**Kick-off: mecanum-wheel robot car kit**

We need a mecanum-wheel robot car kit that teaches programming to pupils from about ten. Schools buy through our dealers, who also hold the spares, so we must be able to supply each wearing part of the drives singly. Plan for 5,000 a year. It is a middle-priced product: cost counts in every choice, but not ahead of surviving a school year.

**What it must do**
- Drive, slide sideways and turn on the spot; reach 0.5 m/s and climb a 10 degree ramp.
- Follow 15 mm black tape on a white mat.
- Measure distances from 50 mm to 3 m, straight ahead and to 80 degrees on either side, while the car stands still.
- Obey an infrared remote from ahead and behind, and show programmable lights.

**Limits**
- At most 220 mm long, 160 mm wide and 130 mm high in any position, to fit school storage trays; at most 650 g ready to run.
- 7.4 V nominal from removable rechargeable cells; 12 W peak.
- Indoor use. Pupils pick it up by whatever sticks out, and it will fall 500 mm from low tables.
- No supplied lead, plugged into the wrong place, may put 5 V on the controller.

**What it must fit**
- The school's own BBC micro:bit V2: 51.6 x 42 x 1.6 mm, edge contacts at 1.27 mm. Its display and buttons stay in reach.
- Toy bricks: 4.8 mm holes on an 8 mm grid.
- Boards with the Arduino Uno hole pattern, for a later variant.
- Wheels that schools already own: 5.4 mm shafts with flats 3.7 mm apart.

**Our side**
We are a small plastics moulder and kit packer. Our presses take no moulding longer than 100 mm. Pupils do the final build with a screwdriver and their fingers, without solder or glue.

---

**1. Loads from floor and classroom**

I size for the full 650 g, or 6.4 N. On an uneven floor two diagonal wheels carry it all, 3.2 N each. The 10 degree ramp asks 6.4 × sin 10° = 1.1 N, which is 0.008 N m at each of four 59 mm wheels. A speed of 0.5 m/s needs 162 rpm. The fall from a table is the hardest case, and only a test will settle it.

**2. The circuit board is the frame**

A moulded chassis would exceed our 100 mm limit. A cut sheet with a separate board would add a plate and wiring. So one FR4 board, 182 long and 1.6 thick, carries everything. With all the weight at mid-length, the bending moment is 3.2 × 55.5 = 178 N mm. Counting only 80 mm of its width, the stress is 178 / (80 × 1.6² / 6) = 5 MPa, which is low for FR4.

The board is 81 wide at the axles, which leaves 1.8 to each wheel's inner face. Between the wheels it widens to 130, with thirty 4.8 holes on the 8 mm brick grid. These wings clear the wheels by 7 mm at board height.

**3. Motors lie lengthwise under the board**

Motors placed across the car would have about 40 mm each between the wheels, too little for a motor and straight gear train. Lengthwise, each gear case is 18.8 wide. The 111 wheelbase follows: it leaves 1.6 between the rear shaft ends of facing motors.

Each drive bolts to an aluminium block, 23 x 15 x 5. Feet moulded on the case would put often-used screws into plastic. The block gives M3 threads, with 4.9 mm engaged. A 1.5 acrylic plate between block and board lifts the board just clear of the motor's cable tie, by 0.1.

**4. A 48:1 drive on two shafts**

A complete bought gearmotor would save nine moulds, but would not give us each gear as a spare. So I buy the bare size 130 motor.

- **Ratio:** 32/8 × 32/16 × 32/16 × 36/12 = 48. The motor's 9,600 rpm becomes 200 rpm, or 0.62 m/s.
- **Two shafts:** each spur pair has 48 teeth at module 0.5, so all share one 12 mm centre distance. A crown gear turns the drive through the right angle.
- **Torque:** a current limit of 0.23 A a motor holds stall to 0.027 N m, against the ramp's 0.008. Teeth, shaft and bearings are sized for 0.08, the stall at 0.67 A, because pupils also turn the wheels by hand.
- **Teeth:** at 0.08 the last mesh carries 0.08 / 0.009 = 8.9 N. Over a 2.5 face, with a form factor of 0.3, that is 8.9 / (2.5 × 0.5 × 0.3) = 24 MPa. Acetal meets nylon in every mesh.
- **Wheel shaft:** at 0.08 the wheel pushes sideways and lengthwise with 0.08 / 0.0295 = 2.7 N each. At the weakest section of the flats the moments are 3.2 × 19.3 + 2.7 × 29.5 = 141 and 2.7 × 19.3 = 52 N mm, together 150. On 10 mm³ that is 15 MPa in acetal.
- **Bearings:** the shaft turns directly in the ABS case. With weight, floor and tooth forces together, the outer wall takes about 13 N on a land 5.4 across and 1.0 long, or 2.4 MPa. This is cheap, and it is where wear will show first.

**5. A wheel that closes round its rollers**

A one-piece hub would need eight slanted pin holes, each with its own slide in the mould. Two halves with open seats draw straight along the axle. The outer half grips the 2 mm pins in 1.97 seats, so the rollers stand by themselves while the inner half, with 2.12 seats and funnels, comes down on them.

Eight rollers, 12 across, stand at 45 degrees. The wheel drops about 0.3 as the load passes from one roller to the next. A pin loaded at mid-span sees 3.2 × 22.8 / 4 = 18 N mm, or 23 MPa.

A nylon coupling fits the double-flat shaft and drives the hub by a hexagon. Take it off, and the schools' other wheels fit the shaft. Only 3.8 mm of it stands out past the board's edge, so their hubs must reach in under the board.

**6. A second storey for the controller**

The cells fill the tail and the head fills the nose. The controller therefore goes on a 70 x 56 deck above the middle, on four 20 mm pillars in the Uno hole pattern. It stands upright in an edge socket; lying flat it would cover the deck's sockets. The power switch sits under the deck's left edge. Its knob is 12 high, so a finger reaches it from the side.

**7. The head carries its own servo**

Three fixed rangers would cost two more modules and see only three directions. One ranger pans instead. If the servo were fixed to the chassis, the face would need another bracket. Here the servo hangs upside down in the foot of the bent acrylic face, and its horn is screwed to a plate on the chassis. The price is a servo lead that flexes with the head.

- **Torque:** 30 g at 40 mm, brought to 600 degrees/s in 0.05 s, needs 0.03 × 0.04² × 210 = 0.010 N m. The servo is rated at 0.05.
- **Room:** at 90 degrees the face passes the deck by about 2.7. It sweeps 2.2 above the headlights. The ranger's cans look out 8.6 above the wheels.
- **Centring:** a 21-tooth spline and four ways round the horn centre the head within 2.2 degrees.
- **Mounting:** two push-in brick pins and bushes hold the front of the horn plate and two M4 screws its rear, spaced in whole brick pitches. Lifting the car by the head pulls each rear fixing with 9.5 N, and a bush may hold only 6.

**8. Eyes close to the tape**

Three reflective sensors sit 10 apart. On centred 15 mm tape only the middle one sees black. A separate sensor board would need pillars and a cable. Instead the sensors' long leads run through four 5 mm acrylic spacers into the chassis board, which puts their faces 14.5 above the floor.

**9. Supply and wrong plugs**

Two 18650 cells in series give 7.4 V, through a 3 A resettable fuse and the slide switch. Five keyed leads join chassis and deck. The 3.3 V rail leaves the deck only at its one five-way socket and at four spare sockets of another series, which the car's keyed plugs do not enter.

The ranger's lead is soldered to a small divider board on the ranger's pins. There 1 and 2 kΩ bring the 5 V echo down to 5 × 2 / 3 = 3.3 V. The servo's lead has a keyed three-way plug of the motors' series, and only its own header takes that.

**Making**

- Boards: FR4, etched and populated.
- Blocks: sawn from aluminium flat bar, drilled, tapped and anodised.
- Face, horn plate, motor plates, spacers: laser-cut acrylic. The face is bent hot, and small holes are drilled.
- Cases and hubs: moulded ABS, with draft and even walls. Left and right wheels need their own moulds, 10,000 of each half a year.
- Gears, shafts, coupling: moulded acetal or nylon.
- Rollers: TPE moulded over PP cores. At 160,000 a year, fitting treads by hand is out.
- Motor strap: moulded TPU.
- Brick pins and bushes: moulded nylon and ABS.
- Bought: motors, servo, ranger, sensors, sockets, cell holder, steel pins, pillars and screws.

**Assembly and service**

1. Shop: solder the boards; build gearmotors, wheels and head; bolt each gearmotor to its block. Solder the ranger's lead on, cover its joints with silicone against bending, and crimp the servo's keyed plug.
2. Screw on the pillars. Push in the two brick pins, put the two M4 screws up from below and drop a washer on each. Lay on the horn plate, push on the bushes, add the other washers and the nuts, and tighten the screws with the nuts held in the fingers.
3. Screw the drives up under the board, plug in the motors, and fit couplings and wheels.
4. Set the head on its horn and drive the spline screw from below, through a hole in the board.
5. Plug the chassis leads, screw on the deck, plug the rest, and insert controller and cells.

To reach a gear, take the drive off and open its case. This needs a spanner for the locked motor nuts, and a new cable tie.

**Check against the brief**

- Size: met; 195 x 143 x 115 against 220 x 160 x 130, with the head at its worst angle.
- Mass: about 580 g estimated; to be weighed.
- Sliding and turning: the rollers' layout allows both; to be tested.
- Speed: 0.62 m/s at rated motor speed; under load to be tested.
- Ramp: 0.027 N m against 0.008 leaves out the drive's friction; its no-load current must be measured and stay under 0.18 A. Roller drag and grip to be tested.
- Tape: to be tested.
- Pan: met; at least 87 degrees each way against 80.
- Range: met straight ahead by the module's 20 mm to 4 m; to the sides, echoes off the wheels are to be tested.
- Remote: receivers at nose and tail; to be tested.
- Lights: met by four programmable colour LEDs under the board, which the program places but does not draw.
- 7.4 V: met by two 3.7 V cells. 12 W peak: not shown. At 0.67 A each, four stalled motors would draw 4 × 0.67 × 6 = 16 W. A stalled servo takes 5 × 0.65 = 3.3 W and the electronics perhaps 3, which leaves each motor (12 − 6.3) / (4 × 6) = 0.24 A. The limit is set at 0.23 A, so the whole car draws 4 × 0.23 × 6 + 6.3 = 11.8 W. The 3 W is a guess and converter losses are left out, so the draw must be measured; over 12 W, the servo must be switched off while the motors run. The current limit leaves about 0.08 × 0.23 / 0.67 = 0.027 N m at stall, against the ramp's 0.008; speed and sliding are to be tested at that limit.
- Fall: to be tested. Nothing props the board's nose, and the ranger's cans stand 7.5 ahead of it and hit first. If they fail, a bumper must stand ahead of them. The chassis's ceramic capacitors get flexible terminations.
- Lifting by the head: to be tested. With the car held level, each rear fixing of the horn plate is pulled with 6.4 × 71.5 / 24 / 2 = 9.5 N. A brick pin's bush should hold about 17 N, but moulding scatter may bring that down to 6. That is under 9.5, so M4 screws, washers and nuts hold the rear. The horn's small screws and the servo's spindle carry the car too, and are the weak spot that the test must settle. At its 4.3 spline root the acetal spindle sees 6.4 × 56.5 / 7.7 = 47 MPa; a jerk of 1.4 times the weight reaches yield, so it must be metal.
- Lifting by the controller: not shown. Only the edge socket's contacts hold it; their grip must be measured, and under 6.4 N the deck needs a retainer.
- Wrong plugs: missed at the deck's spare header and the controller's battery socket. At the keyed sockets not shown: receivers and motor controller run on 5 V, and the circuit must hold their signals to 3.3. The five leads between chassis and deck are keyed. An unkeyed plug at the ranger, pulled off the head, would also enter a spare 3.3 V socket and could bring 5 V there, so that end is soldered. The ranger's deck plug also enters other four-way sockets, but its echo leaves the head at 3.3 V. On open pins the servo's plug could go on back to front; keyed, it fits its own header alone. A motor's plug enters the controller's battery socket, where a wheel spun by hand at 167 rpm gives 5 V; the motors need another series. The spare header J19 still has open pins at 2.54, and the leads' plugs, at 2.5, slip onto them: the two-way supply plug could bring 5 V to a signal there. That header must be left off the deck.
- Controller: met; it fits, with buttons and display in reach. The display shares P3, P4, P7 and P10, and a program would have to turn it off to use sensors or LEDs there. So the line sensors are on P1, P2 and P8 and the colour LEDs on P13, which it leaves free. Spare sockets that had these pins take the shared ones, and work only with the display off.
- Bricks, Uno pattern: met; 4.8 holes at 8, and pillars at the Uno's 50.8 and 48.3.
- Schools' own wheels: met for those whose hub reaches in past the board's edge, missed for the others. For these the wheel shaft must grow outward, inside a deeper coupling bore; how far has to be worked out from their hubs.
- Single spares: met; every gear, case half, roller, pin and motor is its own piece. 100 mm limit: met; the largest moulding, a hub, is under 60.
- Pupils' build: screwdriver and fingers only; to be tried with a class.
- School year: not shown; bearings, rollers and the head's leads must be run for a year's hours.
- Cost: not costed.

I have yet to work the longer wheel shaft, the metal servo spindle, the motors' other plugs, and the deck without its spare header, into the model that follows. The shaft must be settled before the moulds are ordered, and the header left off before the decks are populated.

design.py (build123d, millimetres) builds the pieces and their assembly, and ends with product, the parts list, where each made piece names the folder of its shop programs. Its other words: bodies: what moves as one, the first standing still; joins: how the copies of a body hold; joints: a tree, each at 0 in the pose drawn; holds_by: the pair that keeps a setting, or hand, or load; flexible: thin and springy; stops: copies that meet at the end of a range; couples: gears, screws, belts and cables; rolls: how it runs on the floor; cables: drawn only; order: each copy with the way it comes from, and how far; show: about six seconds of the product at work; along: threaded on before the wire is fixed; yearly: how many are made in a year; spec: the ratings, loads, sizes and flows of such a product; drives: what moves each axis; tolerances: datums, sizes and fits that matter, by piece. Part 1 of 3:

FILE: design.py
"""Four-wheel mecanum teaching car with a panning ultrasonic head. The nose points to -y; the car's left is +x."""
import functools
import math

from build123d import *

# Layout
WHEELBASE, TRACK, WHEEL_R = 111, 113, 29.5
CORNERS = {"front left": (1, -1, 8), "front right": (-1, -1, 12), "rear left": (1, 1, 10), "rear right": (-1, 1, 10)}  # side, end, rise of the leading roller
BOARD_T, SHEET_T, DRAFT = 1.6, 3, 0.6
PRESS, SHAFT_PRESS = 0.04, 0.03  # interference of a plug on its pins, and of a steel shaft in plastic
LEAD_IN = 0.3  # chamfer at the mouths of bores and on the ends of shafts

# Wheel: z along the axle and outward, x through a roller's middle
ROLLERS, ROLLER_ANGLE, ROLLER_D, ROLLER_END_D = 8, 45, 12, 10.4
ROLLER_R = WHEEL_R - ROLLER_D / 2
TREAD_L, CORE_L, CORE_D, CORE_BORE, ROLLER_PLAY = 19, 22.4, 8.2, 2.15, 0.2
SEAM_W, SEAM_DEPTH = 0.3, 0.1
CORE_RIB_D, CORE_RIB_L = 9.2, 2  # keys the tread
CORE_POCKET_D, CORE_BEARING_L = 5.4, 10
PIN_D, ROLLER_PIN_L, PIN_PLAY, PIN_FUNNEL = 2, 27, 0.12, 0.6
HUB_SPLIT, HUB_FACE, HUB_WALL, RIM_T, DRUM_R = 4.8, 14.2, 1.2, 1.6, 16.8
HUB_FILLET = HUB_WALL / 2  # the drum's inside corners, and the roots of its bosses and webs
LOBE = [(11, 24.2, 2.5), (17.5, 28.6, 2), (27.5, 28.8, 3), (37, 24.8, 8)]  # corners of one lobe: angle, radius, rounding
VALLEY = [(11, 34), (35, 17.2), (57, 34)]  # the notch behind a lobe: angle, radius
VALLEY_ANGLE, VALLEY_SLOPE, POCKET_W = 28, 37, 7.8
LOBE_CORE = [(14.8, 6.4, 0.8), (21.2, 6.4, 1.2), (21.2, 12.6, 1.5), (17.4, 12.6, 1), (12.6, 9.8, 0.8)]
CROWN = [(23.6, HUB_FACE), (27.1, 12.8), (29.4, 9.4)]  # the lobes fall away from the face along this arc
UNDERSIDE, LOBE_EDGE_R = [(26, HUB_SPLIT), (29.4, 7.4)], 0.6
PAD, PAD_ANGLE, PAD_R, PAD_H = [(-2.1, -1.5), (1.7, -2.5), (1.7, 2.4), (-2.1, 1.9)], 11.5, 21.6, 0.4
DISH_R, DISH_STEPS, STEP_W, STEP_H, DISH_FLAT_R, DISH_FLOOR = 16.3, 4, 0.75, 1, 8.5, 8.4
STUDS, STUD_R, STUD_D = 6, 6, 1.8
WELL_D, WELL_FLOOR, WHEEL_SCREW_D, WHEEL_SCREW_L = 5.5, -2.7, 2.3, 16
INNER_DISH_FLOOR, SLEEVE_D, SLEEVE_TOP = 12, 10.8, 15.9
HUB_SCREW_R, HUB_SCREW_D, HUB_SCREW_L, HUB_BOSS_D, HUB_PILOT, HUB_SCREW_SEAT = 11.3, 2.2, 8, 4.4, 1, 7.2
COUPLING_D, COUPLING_AF = 8.8, 7.4

# TT gearmotor, 48:1: x from the axle toward the motor, z along the axle and outward
CASE_X, CASE_W, CASE_H, CASE_END, CASE_R, CASE_WALL = 25.9, 18.8, 22.5, 26, 4, 1.3
CRADLE_END, CRADLE_W = 38.3, 17.2
TAB_L, TAB_W, TAB_T, TAB_HOLE = 5, 5, 1.3, 2.6
HOOK_X, HOOK_L, HOOK_W, HOOK_H = 31.5, 5, 4.8, 1.3
BOLT_X, BOLT_PITCH, BOLT_L = 20.6, 17.5, 30
CASE_SCREW_X, CASE_SCREW_Y, CASE_SCREW_SEAT, CASE_SCREW_L = 23.1, 5, 7.7, 14
PEGS, PEG_D, PEG_L = [(-8.3, 8.3), (-8.3, -8.3), (23.9, 8.9), (23.9, -8.9)], 1.6, 2.5
PEG_PLAY, PEG_FLOAT = 0.1, 0.3  # the front pegs' play across their slots; their play along them, and the rear pegs' all round
SHAFT_D, SHAFT_AF, SHAFT_END, FLAT_START, SHAFT_COLLAR_D = 5.4, 3.7, 18.4, 10.2, 7.6  # the TT double-flat shaft
COUPLING_NECK = TRACK / 2 - SLEEVE_TOP - CASE_X - FLAT_START
MODULE, BACKLASH, END_PLAY = 0.5, 0.12, 0.15
MOTOR_TEETH, WHEEL_TEETH, PINION_TEETH, LAST_TEETH, OUTPUT_TEETH = 8, 32, 16, 12, 36
SHIFT = 0.3  # profile shift of the two small pinions, taken off their wheels
GEAR_PIN_X = MODULE * (WHEEL_TEETH + PINION_TEETH) / 2
GEAR_PIN_L, GEAR_PIN_FLOOR, AXLE_L, GEAR_BORE = 17, 8.6, 20, 2.12
AXLE_FLOOR_T = 1.3  # the axle is pressed home on this floor at each end, which sets the second gear's end play
CROWN_FLOAT, CROWN_PAD_R, CROWN_PAD_D = 0.05, 7, 2.6  # the pad backs the crown gear under its mesh
GATE_R, DIMPLE_D, DIMPLE_DEPTH = {"crown": 4, "second": 4.8, "third": 3.8, "output": 6}, 2.6, 0.6  # gates lie off the thrust faces
CROWN_Z, SECOND_Z, THIRD_Z, OUTPUT_Z = (-4.5, -3.4, 0.9), (-1.1, 0.6, 4.45), (3.1, 4.2, 7.1), (4.6, 7.1)  # wheel from, wheel to, pinion to
PINION_L, PINION_BORE, KNURL_D, KNURL_TEETH = 4.8, 1.98, 2.06, 16
MOTOR_X, CAN_D, CAN_AF, CAN_L, CAP_L, MOTOR_BOSS_D, MOTOR_SHAFT_OUT = 26.7, 20, 15, 20, 5, 6, 9.5  # size 130
MOTOR_END = MOTOR_X + CAN_L + CAP_L
TAG_X, TAG_Y, ARMATURE_D = 49, 7, 12.8
STRAP_START, STRAP_W, STRAP_T, STRAP_BASE = 28.5, 10.4, 0.8, 1
TIE_X, TIE_W, TIE_T, TIED_LEAD = 41, 2.5, 0.9, (6, 8.1)
BLOCK_H, BLOCK_L, BLOCK_T, BLOCK_SCREW_PITCH, BLOCK_THREAD, BLOCK_DRILL = 23, 15, 5, 8.5, 6, 8
BLOCK_X, BLOCK_Y = CASE_X - (CASE_W + BLOCK_T) / 2, WHEELBASE / 2 - BOLT_X
MOTOR_PLATE_W, MOTOR_PLATE_L, MOTOR_PLATE_T = 7, 16, 1.5
M3_CLEAR, M3_SINK = 3.2, 3.8

# Chassis board
CHASSIS_Z = WHEEL_R + BLOCK_H / 2 + MOTOR_PLATE_T
CHASSIS_TOP = CHASSIS_Z + BOARD_T
NOSE_Y, TAIL_Y, CHASSIS_W, CHASSIS_R, WING_W, WING_L, WING_R = -92, 90, 81, 12, 130, 44, 3
BRICK_GRID, BRICK_D = 8, 4.8  # toy-brick grid and hole
WING_HOLES = [(side * (44 + BRICK_GRID * i), BRICK_GRID * j) for side in (1, -1) for i in range(3) for j in range(-2, 3)]
BLOCK_SCREWS = [(side * BLOCK_X, end * BLOCK_Y + k * BLOCK_SCREW_PITCH / 2) for side, end, _ in CORNERS.values() for k in (-1, 1)]
PILLAR_AF, PILLAR_L, PILLAR_THREAD, PILLAR_CHAMFER = 4.6, 20, 6, 0.6
DECK_Y = 1  # the deck stands this far behind the middle, clear of the panning face
DECK_HOLES = [(32.1 - dx, -23.6 + dy) for dx, dy in ((0, 0), (-1.3, 48.3), (50.8, 15.2), (50.8, 43.2))]  # Arduino Uno hole pattern
PILLARS = [(x, y + DECK_Y) for x, y in DECK_HOLES]
LINE_XS, LINE_Y, LINE_SIZE, LINE_LEAD_PITCH = (10, 0, -10), -80, (5.8, 10, 8), 2.2
SPACERS, SPACER_W, SPACER_L, SPACER_T = 4, 25.6, 10, 5
LAMP_X, LAMP_Y, LAMP_D, LAMP_L, LAMP_LEAD_BACK = 31.8, -74, 10, 13.5, 2.5
RECEIVERS = [(0, -87, 0), (0, 85, 180)]
PIXELS = [(-23.4, -88), (23.4, -88), (23.4, 85), (-23.4, 85)]
TRIMMERS = [(7.3, -35, 90), (0, -35, 90), (-7.3, -35, 270)]  # x, y, turn: the wipers' leads lie inward, away from the motor nuts
SWITCH_AT, SWITCH_SIZE, SWITCH_TRAVEL, SWITCH_PITCH, KNOB = (34.5, 0.3), (6.4, 12.8, 7), 3, 4, 4
HOLDER_Y, HOLDER_SIZE, HOLDER_END_T, HOLDER_FLOOR, CELL_PITCH = 62.8, (78, 40.2, 21.6), 2.4, 3.4, 19.1
HOLDER_SIDE = [(12.5, 8), (14, 11.8), (24, 11.8), (28.2, 15.6), (36.6, 15.6)]
CELL_D, CELL_L, CONTACT_X, CONTACT_T = 18.4, 65, 36.3, 0.3  # 18650
XH_PITCH, XH_DEPTH, XH_H, XH_WALL, XH_FLOOR, XH_ROW, PLUG_TOP = 2.5, 5.75, 7, 0.85, 1.9, 0.5, 9.5  # JST XH
XA_DEPTH, XA_H, XA_SIDE, XA_ROOM, XA_END = 6.4, 7.6, 0.9, (-1.7, 2.6), 2.5  # JST XA, at XH's pitch; the room's two faces and the ends count from the pins
PH_PITCH, PH_SIZE, PH_WALL, PH_FLOOR, PH_ROW, PH_POST, PH_HOLE, PH_TOP = 2, (5.9, 4.5, 6), 0.55, 1.2, 0.55, 0.5, 0.8, 7.5  # JST PH, two ways
HEADER_PITCH, HEADER_H = 2.54, 2.5
LEAD_HOLE, POST, TAIL = 1, 0.64, 3
CHASSIS_SOCKETS = {  # ways, x, y, turn
    "J1": (5, -36, -16, 90), "J2": (4, -36, 0, 90), "J3": (3, -36, 13, 90), "J4": (3, -36, 25, 90), "J5": (2, 28, 34, 0)}
MOTOR_SOCKET_X, MOTOR_SOCKET_Y = 5.5, 15  # underneath, each beside its motor
MOTOR_SOCKETS = {f"J{k}": (side * MOTOR_SOCKET_X, end * MOTOR_SOCKET_Y, 90 + 90 * end) for k, (side, end, _) in enumerate(CORNERS.values(), 6)}  # x, y, turn

# Expansion deck and controller: y from DECK_Y
DECK_Z = CHASSIS_TOP + PILLAR_L
DECK_TOP = DECK_Z + BOARD_T
DECK_AT, DECK_SIZE, DECK_R = (2, 0.4), (70, 56), 3
DECK_SOCKETS = {
    "J2": (5, 29.5, -12.3, 0), "J6": (3, 16.1, 3.3, 0), "J8": (3, 16.1, 25.2, 0), "J9": (2, 26.7, 25.2, 0), "J10": (4, 2.1, 25.2, 0),
    "J11": (3, -11.7, 3.3, 0), "J12": (3, -11.7, 11.7, 0), "J13": (3, -11.7, 25.2, 0),
    "J14": (3, -28, -12.3, 0), "J15": (3, -28, -4, 0), "J16": (4, -26.75, 4.8, 0), "J17": (4, -26.75, 13.7, 0), "J18": (3, -28, 22.9, 0)}
ANALOGUE_SOCKETS = {"J3": (4, 30.75, -4, 0), "J4": (3, 32, 4.8, 0), "J5": (3, 32, 13.7, 0), "J7": (3, 16.1, 11.7, 0)}
DECK_PLUGGED = ("J2", "J9", "J10", "J13", "J16", "J18")
DECK_HEADERS = {"J19": (4, 16.1, 18.3)}
SERVO_HEADER = (-11.7, 18.3)  # J20, the car's only three-way JST PH
EDGE_Y, EDGE_SIZE, EDGE_FLOOR, EDGE_PITCH = -20.5, (58.4, 6.4, 10.3), 5.3, 1.27  # micro:bit edge socket
EDGE_LOCKS, LOCK_POST, LOCK_HOLE = [(i * 27.2, j * 2) for i in (1, -1) for j in (1, -1)], 0.8, 1.3  # its soldered through legs
BIT_W, BIT_H, BIT_RING_XS, BIT_RING_Z, BIT_LED_PITCH, BIT_MID = 51.6, 42, (-21.4, -11.4, 0, 11.4, 21.4), 7.2, 4, 21
BIT_MICROPHONE = (7.8, 31.6)
BIT_CAPACITORS = [(-9.1, 27.3), (-7.5, 27.3), (-9.9, 30.1), (-3.8, 29.4), (-18, 29.6), (-17.6, 33.8), (-20.2, 33.8), (10.1, 33.3), (18.7, 28.1), (20, 26), (13.6, 18.7), (11.8, 15.3)]

# Head: its pieces are drawn about the pan axis, z from the floor
PAN_Y, PAN_RANGE = -56.5, 90
COLLAR_D, COLLAR_T, BRICK_PIN_L, BRICK_ARM, BUSH_D, BUSH_H = 6.2, 0.8, 7.8, 1.8, 7.4, 4
BRICK_GRIP, BUSH_GRIP = 0.02, 0.1  # interference of a pin's sprung legs in the board, and of a bush's pips across an arm of its axle
BUSH_PLAY, PIP_R, PIP_X = 0.15, 0.5, 1.5  # the bush's cross hole is clear of the axle, and grips each flank by one crush pip
BRICK_RING_D, BRICK_SHANK_D, BRICK_BORE = 4.9, 4.74, 3.4  # the ring retains the pin, right under the board
BRICK_PINS = [(x, 9 - 3 * BRICK_GRID) for x in (BRICK_GRID, -BRICK_GRID)]
PLATE_SCREWS = [(x, 9) for x in (BRICK_GRID, -BRICK_GRID)]  # M4; their washers are as thick as the pins' collars
HORN_PLATE_Z, HORN_PLATE_SIZE, HORN_PLATE_Y, HORN_PLATE_R = CHASSIS_TOP + COLLAR_T, (25, 33), -3, 3
HORN_Z, HORN_T, HORN_SCREW_R, HORN_HOLE_D, HORN_PILOT_D, SPLINE_D = HORN_PLATE_Z + SHEET_T, 1.5, 8, 4.6, 1.3, 4.8
SERVO_Y, SERVO_SIZE, SERVO_Z, SERVO_BOSS_H, SERVO_EAR_L, SERVO_EAR_T, SERVO_BOLT_PITCH = -5.5, (12, 22.7, 22.5), 56.3, 4, 32.4, 2.4, 28  # 9 g servo
SERVO_SEAMS, SPLINE_TEETH = (7.5, 18.5), 21  # the horn's four ways round on an odd spline centre the head within 2.2 degrees
SERVO_BOLTS = [(0, SERVO_Y + k * SERVO_BOLT_PITCH / 2) for k in (-1, 1)]
FOOT_Z, FACE_Y, BEND_R = 57.3, -31, 3  # FACE_Y is the face's back
EAR_Z, BEND_Z, BEND_Y = FOOT_Z + SHEET_T, FOOT_Z + SHEET_T + BEND_R, FACE_Y + BEND_R
CHEEK = [(25.8, BEND_Z), (27.8, 67.8), (28.9, 73), (28.6, 78), (27.3, 83.4), (25.2, 87.9)]
EAR = [CHEEK[-1], (26.8, 92.5), (28.2, 98.5), (28.1, 102.4), (26.6, 104.4), (23.8, 104.9), (19, 103.7), (14, 100.7), (10.6, 96.6), (8.6, 91.9), (7.6, 88)]
FOOT = [(21.3, BEND_Y), (9.5, -13), (9.5, 13.3)]
EYE_X, EYE_Z, EYE_D, TRANSDUCER_D, TRANSDUCER_L = 13, 75.8, 17, 16.4, 12
RANGER_SIZE, RANGER_SCREW_PITCH, RANGER_HOLE_D = (46.6, 1.2, 21), (43.2, 17.8), 1.6
RANGER_CHIP_PITCH, TRANSDUCER_LEAD_PITCH = 18, 9.6
RANGER_SCREWS = [(i * RANGER_SCREW_PITCH[0] / 2, EYE_Z + j * RANGER_SCREW_PITCH[1] / 2) for i in (1, -1) for j in (1, -1)]
BROW_Z, BROW_SLOT, NOSE_Z, NOSE_SLOT = 84.7, (9.8, 3), 68.2, (11.8, 4.4)
DIVIDER_Y, DIVIDER_Z, DIVIDER_SIZE = FACE_Y + 5, 86.2, (11, 6)

UP, DOWN = (Align.CENTER, Align.CENTER, Align.MIN), (Align.CENTER, Align.CENTER, Align.MAX)


def polar(angle, radius):
    return radius * math.cos(math.radians(angle)), radius * math.sin(math.radians(angle))


def row(count, pitch):
    """Places along x, the first at +x."""
    return [((count - 1) * pitch / 2 - k * pitch, 0) for k in range(count)]


def block(xs, ys, zs, mode=Mode.ADD):
    with Locations((sum(xs) / 2, sum(ys) / 2, sum(zs) / 2)):
        Box(*(abs(b - a) for a, b in (xs, ys, zs)), mode=mode)


def posts(places, d, z0, z1, mode=Mode.ADD, taper=0):
    """Round posts or holes from z0 to z1, of diameter d at z0."""
    with BuildSketch(Plane.XY.offset(z0)) as circles:
        with Locations(*places):
            Circle(d / 2)
    extrude(circles.sketch, abs(z1 - z0), dir=(0, 0, math.copysign(1, z1 - z0)), mode=mode) if not taper else cones(places, d, z0, z1, taper, mode)


def cones(places, d, z0, z1, taper, mode):
    far = d / 2 - abs(z1 - z0) * math.tan(math.radians(taper))
    with Locations(*[(x, y, min(z0, z1)) for x, y in places]):
        Cone(*((d / 2, far) if z1 > z0 else (far, d / 2)), abs(z1 - z0), align=UP, mode=mode)


def lead_in(places, d, z, inward):
    """Chamfers the mouths, at z, of holes that run up (1) or down (-1) from there."""
    cones(places, d + 2 * LEAD_IN, z, z + inward * 1.5 * LEAD_IN, 45, Mode.SUBTRACT)


def bore(places, d, z0, z1, taper=0):
    """Holes with a lead-in at z0."""
    posts(places, d, z0, z1, Mode.SUBTRACT, taper)
    lead_in(places, d, z0, math.copysign(1, z1 - z0))


def turned(points, mode=Mode.ADD):
    """A profile of (radius, z), revolved about z."""
    with BuildSketch(Plane.XZ) as profile:
        with BuildLine():
            Polyline(points, close=True)
        make_face()
    revolve(profile.sketch, Axis.Z, mode=mode)


def outline(corners, plane=Plane.XY):
    """A sketch through (x, y) or (x, y, rounding) corners."""
    with BuildSketch() as shape:
        with BuildLine():
            Polyline([c[:2] for c in corners], close=True)
        make_face()
        for radius in sorted({c[2] for c in corners if len(c) > 2}):
            fillet([v for v in shape.vertices() if any(len(c) > 2 and c[2] == radius and math.dist(c[:2], (v.X, v.Y)) < 1e-4 for c in corners)], radius)
    face = shape.face()
    return plane * (face if face.normal_at().Z > 0 else -face)


def flatted(d, across, plane):
    """A circle with two flats square to the plane's y."""
    with BuildSketch(plane) as shape:
        Circle(d / 2)
        Rectangle(d + 1, across, mode=Mode.INTERSECT)
    return shape.sketch


def star(teeth, radius, depth, plane):
    """The section of a straight knurl or a fine spline."""
    return outline([polar(180 * k / teeth, radius - depth * (k % 2)) for k in range(2 * teeth)], plane)


def creases(part):
    """The edges at which two faces meet at an angle."""
    normals = {}
    for face in part.faces():
        for edge in face.edges():
            normals.setdefault(edge, []).append(face.normal_at(edge @ 0.5))
    return [edge for edge, pair in normals.items() if len(pair) == 2 and pair[0].get_angle(pair[1]) > 6]


# ---------------------------------------------------------------- wheels

def roller_plane(hand=1):
    """z along a roller, x away from the axle."""
    return Plane((ROLLER_R, 0, 0), (1, 0, 0), (0, hand * math.sin(math.radians(ROLLER_ANGLE)), math.cos(math.radians(ROLLER_ANGLE))))


def round_the_hub(shape):
    return [shape.rotate(Axis.Z, k * 360 / ROLLERS) for k in range(ROLLERS)]


def roller_pocket(reach=34):
    """The room round one roller's end, open toward the wheel's middle plane."""
    floor = DRUM_R + 0.2 - ROLLER_R
    with BuildPart() as pocket:
        with BuildSketch(roller_plane().offset(CORE_L / 2 + ROLLER_PLAY)):
            with BuildLine():
                Line((floor - 2, 16), (floor + 0.2, -4.6))
                knee = TangentArc((floor + 0.2, -4.6), (floor + 3.6, -POCKET_W), tangent=(2.2, -20.6))
                Polyline(knee @ 1, (reach - ROLLER_R, -POCKET_W), (reach - ROLLER_R, 16), (floor - 2, 16))
            make_face()
        extrude(amount=-CORE_L)
        split(bisect_by=Plane.XY.offset(HUB_FACE - RIM_T), keep=Keep.BOTTOM)
        split(bisect_by=Plane.XY.offset(HUB_SPLIT - 1))
    return pocket.part


def pin_seat(width, funnel):
    """The slot that traps a roller pin's end, with a funnel at its mouth; it draws straight out along the axle."""
    c, half, mouth = math.cos(math.radians(ROLLER_ANGLE)), width / 2, CORE_L / 2 + ROLLER_PLAY
    tip, roof = (ROLLER_PIN_L / 2 + PIN_D / 2 - 0.1) * c, (PIN_D + PIN_PLAY) / 2 / c
    flank = [(half + funnel + 0.2, mouth - 0.2), (half, mouth + funnel), (half, ROLLER_PIN_L)]
    with BuildPart() as seat:
        extrude(outline([(HUB_SPLIT, HUB_SPLIT), (tip + 0.05, HUB_SPLIT), (tip, tip - roof + 0.4), (tip - roof + 0.2, tip + 0.2), (HUB_SPLIT, HUB_SPLIT + roof)], Plane.YZ.offset(ROLLER_R)), PIN_D, both=True)
        extrude(roller_plane().location * outline(flank + [(-x, z) for x, z in reversed(flank)], Plane.XZ), ROLLER_D, both=True, mode=Mode.INTERSECT)
    return seat.part


def lobe_core():
    """Cores out the root of a lobe; its roof follows the valley."""
    with BuildPart() as core:
        mouth = outline(LOBE_CORE)
        loft([Pos(0, 0, HUB_SPLIT - 0.5) * mouth, Pos(0, 0, HUB_FACE - RIM_T) * scale(mouth, 0.92, about=mouth.center(), mode=Mode.PRIVATE)], ruled=True)
        split(bisect_by=Plane((*polar(VALLEY_ANGLE, VALLEY[1][1]), HUB_FACE - RIM_T), z_dir=(*polar(VALLEY_ANGLE, math.tan(math.radians(VALLEY_SLOPE))), 1)), keep=Keep.BOTTOM)
    return core.part


@functools.cache
def flange():
    """The zigzag flange that both hub halves carry, right-handed."""
    rim = lambda z, less: outline([(*polar(a + k * 360 / ROLLERS, r - less), rounding) for k in range(ROLLERS) for a, r, rounding in LOBE], Plane.XY.offset(z))
    down = Vector(*polar(VALLEY_ANGLE, 1), -math.tan(math.radians(VALLEY_SLOPE))).normalized()
    notch = outline([polar(*VALLEY[0]), (*polar(*VALLEY[1]), 1.6), polar(*VALLEY[2])], Plane.XY.offset(HUB_FACE + 0.1))
    valley = Solid.extrude(notch, down * 16)
    with BuildPart() as ring:
        loft([rim(HUB_SPLIT - 1, 0), rim(HUB_FACE + 1, 0.35)], ruled=True)
        with BuildSketch(Plane.XZ):
            with BuildLine():
                ThreePointArc(CROWN)
                Polyline(CROWN[0], (0, HUB_FACE), (0, HUB_SPLIT), *UNDERSIDE, CROWN[-1])
            make_face()
        revolve(axis=Axis.Z, mode=Mode.INTERSECT)
        add(round_the_hub(valley), mode=Mode.SUBTRACT)
        fillet([e for e in creases(ring.part) if (e @ 0.5).Z > UNDERSIDE[-1][1] + 0.2], LOBE_EDGE_R)
        for room in (roller_pocket(), lobe_core()):
            add(round_the_hub(room), mode=Mode.SUBTRACT)
        posts([(0, 0)], 2 * DRUM_R - 1, 0, HUB_FACE + 1, Mode.SUBTRACT)
    return ring.part


HUB_SCREWS = [polar(45 + 90 * k, HUB_SCREW_R) for k in range(4)]


@functools.cache
def make_outer_hub_right():
    steps = [p for k in range(DISH_STEPS) for p in ((DISH_R - k * STEP_W, HUB_FACE - k * STEP_H), (DISH_R - k * STEP_W - 0.2, HUB_FACE - (k + 1) * STEP_H))]
    brim = (DISH_R - DISH_STEPS * STEP_W, HUB_FACE - DISH_STEPS * STEP_H)
    under, inside, hole = DISH_FLOOR - HUB_WALL, DRUM_R - HUB_WALL - 0.1, WHEEL_SCREW_D / 2 + 0.1
    with BuildPart() as hub:
        revolve(outline([(DRUM_R - 0.35, -HUB_SPLIT), (DRUM_R, HUB_FACE), (hole, HUB_FACE), (hole, -HUB_SPLIT), (WELL_D / 2 + 1.1, -HUB_SPLIT), (WELL_D / 2 + 1.35, under, HUB_FILLET),
                         (DISH_FLAT_R, under, 8), (inside - 0.3, under + 2.3), (inside, -HUB_SPLIT)], Plane.XZ), Axis.Z)
        with BuildSketch(Plane.XY.offset(-HUB_SPLIT - HUB_PILOT)), PolarLocations(HUB_SCREW_R, len(HUB_SCREWS), start_angle=45):
            Circle(HUB_BOSS_D / 2)
        extrude(amount=brim[1] + HUB_SPLIT + HUB_PILOT, taper=-1)
        chamfer(hub.edges().group_by(Axis.Z)[0], LEAD_IN)
        with BuildSketch(Plane.XY.offset(-HUB_SPLIT)), PolarLocations((HUB_SCREW_R + DRUM_R) / 2, len(HUB_SCREWS), start_angle=45):
            Rectangle(3.5, 0.7)  # webs tie the bosses to the drum
        extrude(amount=brim[1] + HUB_SPLIT - 0.2, taper=-1)
        fillet([e for e in creases(hub.part) if 0 < (e @ 0.5).Z < brim[1] and math.hypot((e @ 0.5).X, (e @ 0.5).Y) > DISH_FLAT_R + 0.1], HUB_FILLET)
        turned([(0, HUB_FACE), *steps, brim, (DISH_FLAT_R, DISH_FLOOR), (WELL_D / 2, DISH_FLOOR), (WELL_D / 2 - 0.15, WELL_FLOOR), (0, WELL_FLOOR)], Mode.SUBTRACT)
        posts(HUB_SCREWS, 0.8 * HUB_SCREW_D, -HUB_SPLIT - HUB_PILOT, HUB_SCREW_L - HUB_SCREW_SEAT + 1.2, Mode.SUBTRACT, taper=1)
        with Locations((0, 0, DISH_FLOOR - 0.2)), PolarLocations(STUD_R, STUDS, start_angle=15):
            Sphere(STUD_D / 2, arc_size1=0, align=UP)
        add(flange())
        add(round_the_hub(pin_seat(PIN_D - SHAFT_PRESS, LEAD_IN)), mode=Mode.SUBTRACT)  # grips the pins, so that the rollers stand while the wheel is closed
        with BuildSketch(Plane.XY.offset(HUB_FACE)), PolarLocations(PAD_R, ROLLERS, start_angle=PAD_ANGLE):
            add(outline([(*corner, 0.5) for corner in PAD]))
        extrude(amount=PAD_H)
    return hub.part


@functools.cache
def make_inner_hub_right():
    under, inside, boss_r = INNER_DISH_FLOOR - HUB_WALL, DRUM_R - HUB_WALL, HUB_BOSS_D / 2 + 1.15
    with BuildPart() as boss:
        revolve(outline([(0, HUB_SPLIT), (boss_r, HUB_SPLIT), (boss_r + 0.1, under, HUB_FILLET), (boss_r + 0.8, under), (boss_r + 0.8, under + 0.5), (0, under + 0.5)], Plane.XZ), Axis.Z)
    with BuildPart() as hub:
        revolve(outline([(DRUM_R - 0.1, HUB_SPLIT), (DRUM_R, HUB_FACE), (DISH_R, HUB_FACE), (DISH_R - 1.2, INNER_DISH_FLOOR, HUB_FILLET), (SLEEVE_D / 2, INNER_DISH_FLOOR, HUB_FILLET), (SLEEVE_D / 2 - 0.1, SLEEVE_TOP),
                         (0, SLEEVE_TOP), (0, HUB_SPLIT), (SLEEVE_D / 2 - 0.1, HUB_SPLIT), (SLEEVE_D / 2, under, HUB_FILLET), (inside, under, HUB_FILLET), (inside + 0.1, HUB_SPLIT)], Plane.XZ), Axis.Z)
        with Locations(*HUB_SCREWS):
            add(boss.part)
        bore(HUB_SCREWS, HUB_BOSS_D + 0.15, HUB_SPLIT, HUB_SPLIT + HUB_PILOT)
        posts(HUB_SCREWS, HUB_SCREW_D + 0.2, HUB_SPLIT, HUB_SCREW_SEAT, Mode.SUBTRACT)
        posts(HUB_SCREWS, HUB_BOSS_D + 0.2, HUB_SCREW_SEAT, HUB_FACE, Mode.SUBTRACT, taper=-1)
        with BuildSketch(Plane.XY.offset(SLEEVE_TOP)):
            RegularPolygon(COUPLING_AF / 2 + 0.07, 6, major_radius=False)
        extrude(amount=HUB_SPLIT - SLEEVE_TOP, taper=DRAFT, mode=Mode.SUBTRACT)
        add(flange())
        add(round_the_hub(pin_seat(PIN_D + PIN_PLAY, PIN_FUNNEL)), mode=Mode.SUBTRACT)
    return hub.part


def make_outer_hub_left():
    with BuildPart() as hub:
        add(mirror(make_outer_hub_right(), Plane.XZ, mode=Mode.PRIVATE))
    return hub.part


def make_inner_hub_left():
    with BuildPart() as hub:
        add(mirror(make_inner_hub_right(), Plane.XZ, mode=Mode.PRIVATE))
    return hub.part


@functools.cache
def make_roller_core():
    end, rib = CORE_L / 2, CORE_RIB_L / 2
    half = [(CORE_RIB_D / 2 - 0.1, rib), (CORE_D / 2 + 0.12, rib), (CORE_D / 2, end, 0.7), (CORE_POCKET_D / 2, end),
            (CORE_POCKET_D / 2 - 0.15, CORE_BEARING_L / 2, 0.4), (CORE_BORE / 2 + 0.3, CORE_BEARING_L / 2), (CORE_BORE / 2 + 0.05, CORE_BEARING_L / 2 - 0.3)]
    with BuildPart() as core:
        revolve(outline([(CORE_RIB_D / 2, 0), *half, (CORE_BORE / 2, 0), *[(c[0], -c[1], *c[2:]) for c in reversed(half)]], Plane.XZ), Axis.Z)
    return core.part


def tread_outside():
    with BuildPart() as barrel:
        with BuildSketch(Plane.XZ) as profile:
            with BuildLine():
                crown = ThreePointArc((ROLLER_END_D / 2, -TREAD_L / 2), (ROLLER_D / 2, 0), (ROLLER_END_D / 2, TREAD_L / 2))
                Polyline(crown @ 1, (0, TREAD_L / 2), (0, -TREAD_L / 2), crown @ 0)
            make_face()
            fillet(profile.vertices().group_by(Axis.X)[-1], 0.4)
        revolve(axis=Axis.Z)
    return barrel.part


def make_roller_tread():
    with BuildPart() as tread:
        add(tread_outside())
        add(make_roller_core(), mode=Mode.SUBTRACT)
        Cylinder(CORE_D / 2 - 0.5, CORE_L, mode=Mode.SUBTRACT)
        turned([(ROLLER_D / 2 - SEAM_DEPTH, 0), (ROLLER_D / 2 + SEAM_DEPTH, SEAM_W), (ROLLER_D / 2 + SEAM_DEPTH, -SEAM_W)], Mode.SUBTRACT)
    return tread.part


def make_coupling():
    """From the shaft's shoulder outward; the double flat is the TT shaft's."""
    neck, length = COUPLING_NECK, TRACK / 2 - HUB_SPLIT - CASE_X - FLAT_START
    with BuildPart() as coupling:
        posts([(0, 0)], COUPLING_D, neck, 0, taper=DRAFT)
        with BuildSketch(Plane.XY.offset(neck)):
            RegularPolygon(COUPLING_AF / 2, 6, major_radius=False)
        extrude(amount=length - neck, taper=DRAFT)
        chamfer(coupling.edges().group_by(Axis.Z)[-1], 0.4)
        extrude(flatted(SHAFT_D + 0.15, SHAFT_AF + 0.12, Plane.XY), SHAFT_END - FLAT_START, mode=Mode.SUBTRACT)
        chamfer(coupling.faces().sort_by(Axis.Z)[0].inner_wires()[0].edges(), 0.3)
        posts([(0, 0)], WHEEL_SCREW_D + 0.2, SHAFT_END - FLAT_START, length, Mode.SUBTRACT, taper=-DRAFT)
    return coupling.part


# ---------------------------------------------------------------- gearmotors

def gear(teeth, z, phase=0.0, shift=0.0):
    """A 20 degree involute outline with fully rounded roots, at height z; phase is in tooth pitches."""
    pitch, angle = MODULE * teeth / 2, math.radians(20)
    base, tip, root = pitch * math.cos(angle), pitch + MODULE * (0.9 + shift), pitch - MODULE * (1.25 - shift)
    involute = lambda r: math.tan(a := math.acos(min(base / r, 1))) - a
    thick = MODULE * (math.pi / 2 + 2 * shift * math.tan(angle)) - BACKLASH / 2
    half = lambda r: math.degrees(thick / (2 * pitch) + involute(pitch) - involute(r))
    foot, step = max(base, root + 0.55 * MODULE), 360 / teeth
    radii = (foot, (foot + tip) / 2, tip)
    edges = []
    for k in range(teeth):
        mid = (k + phase) * step
        rising, falling = [polar(mid - half(r), r) for r in radii], [polar(mid + half(r), r) for r in reversed(radii)]
        edges += [Edge.make_three_point_arc(*rising), Edge.make_line(rising[-1], falling[0]), Edge.make_three_point_arc(*falling),
                  Edge.make_three_point_arc(falling[-1], polar(mid + step / 2, root), polar(mid + step - half(foot), foot))]
    return Plane.XY.offset(z) * Face(Wire(edges))


def compound_gear(heights, pinion_teeth, shift=0.0):
    low, step, high = heights
    extrude(gear(WHEEL_TEETH, low), step - low)
    extrude(gear(pinion_teeth, step, 0.5, shift), high - step)


def gate_dimple(radius, z):
    """Sinks the gate's stub below a face that another gear passes closely."""
    posts([(radius, 0)], DIMPLE_D, z, z + DIMPLE_DEPTH, Mode.SUBTRACT, taper=20)


def make_motor_pinion():
    """Pressed on by a flat ram, which stops on the shaft's tip at z = 0."""
    with BuildPart() as pinion:
        extrude(gear(MOTOR_TEETH, 0, 0.5, SHIFT), PINION_L)
        bore([(0, 0)], PINION_BORE, PINION_L, 0)
    return pinion.part


def make_crown_gear():
    low, step, high = CROWN_Z
    pitch, line = MODULE * WHEEL_TEETH / 2, -MODULE * (MOTOR_TEETH / 2 + SHIFT)
    inner, outer, root, tip = pitch - 0.35, pitch + 0.65, line - 1.15 * MODULE, line + MODULE
    tooth = Solid.extrude(outline([(-0.5, root - 0.05), (0.5, root - 0.05), (0.1, tip), (-0.1, tip)], Plane.YZ.offset(inner + 0.05)), (outer - inner - 0.1, 0, 0))
    with BuildPart() as crown:
        turned([(GEAR_BORE / 2, low), (outer, low), (outer, root), (inner, root), (inner, step), (GEAR_BORE / 2, step)])
        with PolarLocations(0, WHEEL_TEETH):
            add(tooth)
        extrude(gear(PINION_TEETH, step, 0.5), high - step)
        bore([(0, 0)], GEAR_BORE, low, high)
    return crown.part


def make_second_gear():
    with BuildPart() as second:
        compound_gear(SECOND_Z, PINION_TEETH)
        bore([(0, 0)], GEAR_BORE, SECOND_Z[0], SECOND_Z[2])
        gate_dimple(GATE_R["second"], SECOND_Z[0])
    return second.part


def make_third_gear():
    with BuildPart() as third:
        compound_gear(THIRD_Z, LAST_TEETH, SHIFT)
        posts([(0, 0)], 4.4, THIRD_Z[0], CROWN_Z[2] + END_PLAY, taper=1)
        bore([(0, 0)], GEAR_BORE, CROWN_Z[2] + END_PLAY, THIRD_Z[2])
    return third.part


COLLAR_Z = CASE_W / 2 - CASE_WALL - END_PLAY


def shaft_end(start):
    """Collar, journal and double flat, with blind holes for the axle and the wheel screw. The journal runs greased in the case; the coupling backs the thin wall at the flats."""
    posts([(0, 0)], SHAFT_COLLAR_D, OUTPUT_Z[1], COLLAR_Z)
    posts([(0, 0)], SHAFT_D, COLLAR_Z, FLAT_START)
    extrude(flatted(SHAFT_D, SHAFT_AF, Plane.XY.offset(FLAT_START)), SHAFT_END - FLAT_START, taper=DRAFT)
    bore([(0, 0)], PIN_D - SHAFT_PRESS, start, AXLE_L / 2)
    posts([(0, 0)], 0.75 * WHEEL_SCREW_D, AXLE_L / 2 + AXLE_FLOOR_T, SHAFT_END, Mode.SUBTRACT)


def make_output_gear():
    with BuildPart() as output:
        extrude(gear(OUTPUT_TEETH, OUTPUT_Z[0], shift=-SHIFT), OUTPUT_Z[1] - OUTPUT_Z[0])
        shaft_end(OUTPUT_Z[0])
        gate_dimple(GATE_R["output"], OUTPUT_Z[0])
    return output.part


def make_stub_shaft():
    with BuildPart() as stub:
        posts([(0, 0)], 4.6, OUTPUT_Z[1], END_PLAY - SECOND_Z[0], taper=1)
        shaft_end(END_PLAY - SECOND_Z[0])
    return stub.part


BOLTS = [(BOLT_X, k * BOLT_PITCH / 2) for k in (1, -1)]
CASE_SCREWS = [(CASE_SCREW_X, k * CASE_SCREW_Y) for k in (1, -1)]
CASE_CEILING = CASE_W / 2 - CASE_WALL


def case_plan(inset, end):
    half = CASE_H / 2 - inset
    return outline([(-half, -half, CASE_R - inset), (end, -half), (end, half), (-half, half, CASE_R - inset)])


def gear_room():
    with BuildPart() as room:
        extrude(case_plan(CASE_WALL, MOTOR_X - 1.5), CASE_CEILING, taper=DRAFT)
        fillet(room.edges().group_by(Axis.Z)[-1], 0.4)
    return room.part


def motor_room(end=CRADLE_END + 1):
    lean = CAN_AF / 2 * math.tan(math.radians(DRAFT))
    with BuildPart() as room:
        extrude(flatted(CAN_D + 0.2, CAN_AF + 0.1, Plane.YZ.offset(MOTOR_X - 1)), end - MOTOR_X + 1)
        extrude(outline([(MOTOR_X - lean, 0), (end, 0), (end, CAN_AF), (MOTOR_X + lean, CAN_AF)], Plane.XZ), CAN_D, both=True, mode=Mode.INTERSECT)
        with Locations(Plane.YZ.offset(MOTOR_X - 2)):
            Cylinder(MOTOR_BOSS_D / 2 + 0.05, 3, align=UP)
        split(bisect_by=Plane.XY)
    return room.part


@functools.cache
def case_shell():
    """What both halves of the gear case share, standing on the seam."""
    front, top = -CASE_H / 2, CRADLE_W / 2
    with BuildPart() as cradle:
        extrude(flatted(CASE_H - 0.3, CRADLE_W, Plane.YZ.offset(CASE_END - 1)), CRADLE_END - CASE_END + 1)
        extrude(outline([(0, 0), (CRADLE_END, 0), (CRADLE_END - 0.15, CASE_W / 2), (0, CASE_W / 2)], Plane.XZ), CASE_H, both=True, mode=Mode.INTERSECT)
    with BuildPart() as shell:
        extrude(case_plan(0, CASE_END), CASE_W / 2, taper=DRAFT)
        fillet(shell.edges().group_by(Axis.Z)[-1], 0.5)
        add(cradle.part)
        extrude(outline([(front - TAB_L, -TAB_W / 2, 0.8), (front + 1, -TAB_W / 2), (front + 1, TAB_W / 2), (front - TAB_L, TAB_W / 2, 0.8)]), TAB_T, taper=3)
        extrude(outline([(HOOK_X, top), (HOOK_X + HOOK_L, top), (HOOK_X + 1.5, top + HOOK_H), (HOOK_X, top + HOOK_H)], Plane.XZ), HOOK_W / 2, both=True)
        add([gear_room(), motor_room()], mode=Mode.SUBTRACT)
        for k in (1, -1):
            extrude(outline([(18, k * 10.4), (18, k * 7.6, 1.5), (22.4, k * 2.7, 1.5), (25.5, k * 3.5), (25.5, k * 10.4)]), CASE_CEILING + 0.2, taper=-DRAFT)
        posts(PEGS[:2], PEG_D + 2, 0, CASE_CEILING + 0.2, taper=-DRAFT)
        posts(BOLTS, 3.26, 0, CASE_W, Mode.SUBTRACT, taper=DRAFT)
        bore([(0, 0)], SHAFT_D + 0.2, CASE_CEILING, CASE_W)
        posts([(front - TAB_L / 2, 0)], TAB_HOLE, 0, TAB_T, Mode.SUBTRACT)
    return shell.part


def make_outer_case():
    with BuildPart() as case:
        add(case_shell())
        posts([(GEAR_PIN_X, 0)], 4.2, THIRD_Z[2] + END_PLAY, CASE_CEILING + 0.2, taper=-2)
        bore([(GEAR_PIN_X, 0)], PIN_D + 0.04, THIRD_Z[2] + END_PLAY, GEAR_PIN_FLOOR)
        posts(CASE_SCREWS, 5.8, CASE_SCREW_SEAT - CASE_WALL, CASE_CEILING + 0.2, taper=-1)
        posts(CASE_SCREWS, 2.3, 0, CASE_W, Mode.SUBTRACT, taper=DRAFT)
        posts(CASE_SCREWS, 4, CASE_SCREW_SEAT, CASE_W, Mode.SUBTRACT)
        for x, y in PEGS[:2]:  # the gear pin centres the halves; these slots point at it and only clock them
            for grow, depth, taper in ((0, PEG_L + 2, DRAFT), (2 * LEAD_IN, 1.5 * LEAD_IN, 45)):
                with BuildSketch(), Locations((x, y)):
                    SlotOverall(PEG_D + PEG_FLOAT + grow, PEG_D + PEG_PLAY + grow, rotation=math.degrees(math.atan2(y, x - GEAR_PIN_X)))
                extrude(amount=depth, taper=taper, mode=Mode.SUBTRACT)
        bore(PEGS[2:], PEG_D + PEG_FLOAT, 0, CASE_W, DRAFT)
    return case.part


def make_inner_case():
    with BuildPart() as case:
        add(case_shell())
        for x, d in ((GEAR_PIN_X, 4.2), (GEAR_PIN_X + CROWN_PAD_R, CROWN_PAD_D)):  # boss and pad take the crown gear's thrust
            posts([(x, 0)], d, CROWN_FLOAT - CROWN_Z[0], CASE_CEILING + 0.2, taper=-2)
        bore([(GEAR_PIN_X, 0)], PIN_D - SHAFT_PRESS, CROWN_FLOAT - CROWN_Z[0], GEAR_PIN_FLOOR)
        posts(CASE_SCREWS, 1.6, 0, CASE_CEILING - 0.5, Mode.SUBTRACT, taper=DRAFT)
        posts(PEGS, PEG_D, 0, -PEG_L, taper=2)
        chamfer(case.edges().group_by(Axis.Z)[0], LEAD_IN)
        posts(PEGS[2:], PEG_D + 0.1, CASE_W / 2, CASE_WALL, Mode.SUBTRACT, taper=DRAFT)
    return case.part

def strap_section(grow=0.0, base=0.0):
    """The line of the strap's inside, or grown to its outside."""
    top, flat = CRADLE_W / 2, CAN_AF / 2
    side = [(STRAP_START, top + 0.15 + grow), (CRADLE_END + 0.2 + grow / 3, top + 0.02 + grow), (TIE_X + grow / 3, flat + 0.3 + grow), (MOTOR_END + base, flat + 0.15 + grow, 0.4 + grow)]
    return side + [(c[0], -c[1], *c[2:]) for c in reversed(side)]


def make_motor_strap():
    with BuildPart() as strap:
        extrude(outline(strap_section(STRAP_T, STRAP_BASE), Plane.XZ), STRAP_W, both=True)
        extrude(outline(strap_section(), Plane.XZ), STRAP_W, both=True, mode=Mode.SUBTRACT)
        extrude(outline([(STRAP_START, -STRAP_W / 2), (MOTOR_END + 2, 0.3 - STRAP_W / 2), (MOTOR_END + 2, STRAP_W / 2 - 0.3), (STRAP_START, STRAP_W / 2)]), CASE_W, both=True, mode=Mode.INTERSECT)
        block((HOOK_X, HOOK_X + HOOK_L + 0.5), (-HOOK_W / 2 - 0.2, HOOK_W / 2 + 0.2), (-CASE_W, CASE_W), Mode.SUBTRACT)  # the hooks' windows
        with Locations(Plane.YZ.offset(MOTOR_END)):
            Cylinder(MOTOR_BOSS_D / 2 + 0.15, 6, mode=Mode.SUBTRACT)
    return strap.part


def make_motor_can():
    """The motor's parts lie along z, from its front face backward."""
    with BuildPart() as can:
        extrude(flatted(CAN_D, CAN_AF, Plane.XY), CAN_L)
        fillet(can.edges().group_by(Axis.Z)[0], 0.6)
        posts([(0, 0)], MOTOR_BOSS_D, -1.6, 0)
        posts([(0, 0)], PIN_D + 0.06, -1.6, CAN_L, Mode.SUBTRACT)
        posts([(0, 0)], ARMATURE_D + 0.8, 0.6, CAN_L, Mode.SUBTRACT)
    return can.part


def make_motor_cap():
    with BuildPart() as cap:
        extrude(flatted(CAN_D, CAN_AF, Plane.XY.offset(CAN_L)), CAP_L)
        fillet(cap.edges().group_by(Axis.Z)[-1], 1.5)
        posts([(0, 0)], MOTOR_BOSS_D, CAN_L + CAP_L, CAN_L + CAP_L + 2)
        posts([(0, 0)], PIN_D + 0.06, CAN_L, CAN_L + CAP_L + 2, Mode.SUBTRACT)
        posts([(0, 0)], ARMATURE_D, CAN_L, CAN_L + CAP_L - 1.5, Mode.SUBTRACT)
    return cap.part


def make_motor_rotor():
    with BuildPart() as rotor:
        posts([(0, 0)], PIN_D, -MOTOR_SHAFT_OUT, CAN_L + CAP_L + 3)
        chamfer(rotor.edges().filter_by(GeomType.CIRCLE), LEAD_IN)
        knurl = Plane.XY.offset(1 - MOTOR_SHAFT_OUT)  # rolled: its grooves sink as far as its crests rise
        posts([(0, 0)], PIN_D + 1, knurl.origin.Z, knurl.origin.Z + PINION_L - 1.5, Mode.SUBTRACT)
        extrude(star(KNURL_TEETH, KNURL_D / 2, KNURL_D - PIN_D, knurl), PINION_L - 1.5)
        with BuildSketch(Plane.XY.offset(5)):
            Circle(ARMATURE_D / 2)
            with PolarLocations(ARMATURE_D / 2, 3):
                Rectangle(3, 1.6, mode=Mode.SUBTRACT)
        extrude(amount=9)
        posts([(0, 0)], ARMATURE_D - 3, 2.5, 16.5)  # windings
        posts([(0, 0)], 3.6, 0.7, CAN_L + CAP_L - 1.6)  # spacer and commutator
    return rotor.part


def make_motor_tag():
    with BuildPart() as tag:
        with BuildSketch():
            SlotOverall(3.4, 2)
            Circle(0.4, mode=Mode.SUBTRACT)
        extrude(amount=-0.3)
    return tag.part


def make_cable_tie():
    """Round the can, the strap and the leads; its head is toward +x."""
    corner = (TIED_LEAD[0] + 0.8, TIED_LEAD[1] + 0.8)
    with BuildSketch() as loop:
        with BuildLine():
            for k in (1, -1):
                side = CenterArc((0, 0), CAN_D / 2, 65 - 90 * k, 50)
                Polyline(side @ 1, (k * corner[0], k * corner[1]), (-k * corner[0], k * corner[1]), -(side @ 0))
        make_face()
    with BuildPart() as tie:
        extrude(offset(loop.sketch, TIE_T, mode=Mode.PRIVATE), TIE_W)
        block((CAN_D / 2, CAN_D / 2 + 2.9), (-2.2, 2.2), (-0.5, TIE_W + 0.5))
        extrude(loop.sketch, TIE_W, mode=Mode.SUBTRACT)
    return tie.part


def make_motor_block():
    """z up from the axle's height, x through its thickness."""
    with BuildPart() as bar:
        Box(BLOCK_T, BLOCK_L, BLOCK_H)
        with Locations(Plane.YZ.offset(BLOCK_T / 2)), Locations((0, BOLT_PITCH / 2), (0, -BOLT_PITCH / 2)):
            CounterSinkHole(M3_CLEAR / 2, M3_SINK / 2, counter_sink_angle=90)
        for k in (1, -1):
            with Locations((0, k * BLOCK_SCREW_PITCH / 2, BLOCK_H / 2)):
                tapped_hole()
    return bar.part


def tapped_hole():
    """A blind M3 thread with its drilled run-out and point."""
    Cylinder(1.5, BLOCK_THREAD, align=DOWN, mode=Mode.SUBTRACT)
    Cylinder(1.25, BLOCK_DRILL, align=DOWN, mode=Mode.SUBTRACT)
    with Locations((0, 0, -BLOCK_DRILL)):
        Cone(0, 1.25, 1.25 / math.tan(math.radians(59)), align=DOWN, mode=Mode.SUBTRACT)


def make_motor_plate():
    with BuildPart() as plate:
        with BuildSketch():
            RectangleRounded(MOTOR_PLATE_W, MOTOR_PLATE_L, 1.5)
            with GridLocations(0, BLOCK_SCREW_PITCH, 1, 2):
                Circle(M3_CLEAR / 2, mode=Mode.SUBTRACT)
        extrude(amount=MOTOR_PLATE_T)
    return plate.part


# ---------------------------------------------------------------- boards and what stands on them

def placed(points, x, y, turn=0):
    c, s = polar(turn, 1)
    return [(x + u * c - v * s, y + u * s + v * c) for u, v in points]


def xh_pins(ways):
    return [(x, -XH_ROW) for x, _ in row(ways, XH_PITCH)]


def ph_pins(ways):
    return [(x, PH_ROW) for x, _ in row(ways, PH_PITCH)]


LINE_LEADS = [(0, y) for y, _ in row(4, LINE_LEAD_PITCH)]
LAMP_LEADS = [(x, LAMP_LEAD_BACK) for x, _ in row(2, HEADER_PITCH)]
RECEIVER_LEADS = row(3, HEADER_PITCH)[::-1]  # TSOP382: output, ground and supply, from the left as its lens is faced
TRIMMER_LEADS = [(HEADER_PITCH, 0), (0, HEADER_PITCH), (-HEADER_PITCH, 0)]
PH_PINS = ph_pins(2)
SWITCH_LEADS = [(0, y) for y, _ in row(3, SWITCH_PITCH)]
CONTACTS = [(i * CONTACT_X, j * CELL_PITCH / 2) for j in (-1, 1) for i in (1, -1)]
HEAD_PINS, HEAD_SCREWS = placed(BRICK_PINS, 0, PAN_Y), placed(PLATE_SCREWS, 0, PAN_Y)
DRIVER_HOLE = (0, PAN_Y)  # the spline screw goes in through it


def motor_pins(ref):
    """The pins of a motor socket, which hangs upside down."""
    return placed([(x, -y) for x, y in PH_PINS], *MOTOR_SOCKETS[ref])


def chassis_outline():
    body, wing, root = CHASSIS_W / 2, WING_W / 2, WING_L / 2
    side = [(body, NOSE_Y, CHASSIS_R), (body, -root, WING_R), (wing, -root, WING_R), (wing, root, WING_R), (body, root, WING_R), (body, TAIL_Y, CHASSIS_R / 2)]
    with BuildSketch() as board:
        add(outline(side + [(-x, y, r) for x, y, r in reversed(side)]))
    return board.sketch


def make_chassis_board():
    leads = [p for ways, *at in CHASSIS_SOCKETS.values() for p in placed(xh_pins(ways), *at)]
    leads += [p for x in LINE_XS for p in placed(LINE_LEADS, x, LINE_Y)] + [p for k in (1, -1) for p in placed(LAMP_LEADS, k * LAMP_X, LAMP_Y)]
    leads += [p for at in RECEIVERS for p in placed(RECEIVER_LEADS, *at)] + [p for at in TRIMMERS for p in placed(TRIMMER_LEADS, *at)]
    with BuildPart() as board:
        extrude(chassis_outline(), BOARD_T)
        posts([*WING_HOLES, *HEAD_PINS, *HEAD_SCREWS, DRIVER_HOLE], BRICK_D, 0, BOARD_T, Mode.SUBTRACT)
        posts(BLOCK_SCREWS + PILLARS, M3_CLEAR, 0, BOARD_T, Mode.SUBTRACT)
        posts(leads + placed(SWITCH_LEADS, *SWITCH_AT), LEAD_HOLE, 0, BOARD_T, Mode.SUBTRACT)
        posts([p for ref in MOTOR_SOCKETS for p in motor_pins(ref)], PH_HOLE, 0, BOARD_T, Mode.SUBTRACT)
        posts(placed(CONTACTS, 0, HOLDER_Y), 2 * LEAD_HOLE, 0, BOARD_T, Mode.SUBTRACT)
    return board.part


def deck_outline():
    with BuildSketch() as board:
        with Locations(DECK_AT):
            RectangleRounded(*DECK_SIZE, DECK_R)
    return board.sketch


def make_deck_board():
    leads = [p for ways, *at in (DECK_SOCKETS | ANALOGUE_SOCKETS).values() for p in placed(xh_pins(ways), *at)]
    leads += [p for ways, *at in DECK_HEADERS.values() for p in placed(row(ways, HEADER_PITCH), *at)]
    with BuildPart() as board:
        extrude(deck_outline(), BOARD_T)
        posts(DECK_HOLES, M3_CLEAR, 0, BOARD_T, Mode.SUBTRACT)
        posts(placed(EDGE_LOCKS, 0, EDGE_Y), LOCK_HOLE, 0, BOARD_T, Mode.SUBTRACT)
        posts(placed(ph_pins(3), *SERVO_HEADER), PH_HOLE, 0, BOARD_T, Mode.SUBTRACT)
        posts(leads, LEAD_HOLE, 0, BOARD_T, Mode.SUBTRACT)
    return board.part


def make_pillar():
    with BuildPart() as pillar:
        with BuildSketch():
            RegularPolygon(PILLAR_AF / 2, 6, major_radius=False)
        extrude(amount=PILLAR_L)
        flat, corner = PILLAR_AF / 2 - 0.1, PILLAR_AF / 2 - 0.1 + PILLAR_CHAMFER
        thread = [(1.5, 0), (1.5, PILLAR_THREAD), (1.25, PILLAR_THREAD)]
        turned([(flat, PILLAR_L), (corner, PILLAR_L - PILLAR_CHAMFER), (corner, PILLAR_CHAMFER), (flat, 0), *thread, *[(r, PILLAR_L - z) for r, z in reversed(thread)]], Mode.INTERSECT)
    return pillar.part


def square_posts(places, z0, z1, size=POST, mode=Mode.ADD):
    with Locations(*[(x, y, z0) for x, y in places]):
        Box(size, size, z1 - z0, align=UP, mode=mode)


@functools.cache
def make_xh_socket(ways):
    """JST XH, upright, keyed by two slots in its front wall."""
    half = (ways - 1) * XH_PITCH / 2 + 2.45
    with BuildPart() as socket:
        Box(2 * half, XH_DEPTH, XH_H, align=UP)
        block((XH_WALL - half, half - XH_WALL), (XH_WALL - XH_DEPTH / 2, XH_DEPTH / 2 - XH_WALL), (XH_FLOOR, XH_H), Mode.SUBTRACT)
        for k in (1, -1):
            block((k * (half - 2.9), k * (half - 1.7)), (-XH_DEPTH, 0), (XH_H - 3.5, XH_H), Mode.SUBTRACT)
        for x, _ in xh_pins(ways):
            block((x - 0.9, x + 0.9), (XH_DEPTH / 2 - 1.5, XH_DEPTH), (0, 1.1), Mode.SUBTRACT)
        square_posts(xh_pins(ways), -TAIL, XH_H - 1)
    return socket.part


@functools.cache
def make_xa_socket(ways):
    """JST XA, upright, with the catch for its plug's latch in front. Its walls have no slots, so an XH plug's ribs stop on the rim."""
    half, front = (ways - 1) * XH_PITCH / 2 + XA_END, -XH_ROW - XA_DEPTH / 2
    with BuildPart() as socket:
        block((-half, half), (front, front + XA_DEPTH), (0, XA_H))
        block((XA_SIDE - half, half - XA_SIDE), [y - XH_ROW for y in XA_ROOM], (XH_FLOOR, XA_H), Mode.SUBTRACT)
        block((-2.4, 2.4), (front, front + 1), (0, XA_H), Mode.SUBTRACT)
        extrude(outline([(front + 1, XA_H - 2.6), (front + 0.4, XA_H - 2.6), (front + 0.4, XA_H - 2), (front + 1, XA_H - 0.6)], Plane.YZ), 0.8, both=True)
        square_posts(xh_pins(ways), -TAIL, XA_H - 1)
    return socket.part


@functools.cache
def make_xh_plug(ways):
    half, deep = (ways - 1) * XH_PITCH / 2 + 2.45, XH_DEPTH / 2 - XH_WALL
    with BuildPart() as plug:
        block((XH_WALL - half, half - XH_WALL), (-deep, deep), (XH_FLOOR, PLUG_TOP))
        block((-half, half), (-deep, deep + 0.8), (PLUG_TOP - 0.8, PLUG_TOP))
        for k in (1, -1):
            block((k * (half - 2.8), k * (half - 1.8)), (-deep - 0.7, 0), (XH_H - 3.3, PLUG_TOP - 0.8))
        square_posts(xh_pins(ways), XH_FLOOR, XH_H - 0.8, POST - PRESS, Mode.SUBTRACT)
        square_posts(xh_pins(ways), PLUG_TOP - 1, PLUG_TOP, 1.8, Mode.SUBTRACT)
    return plug.part
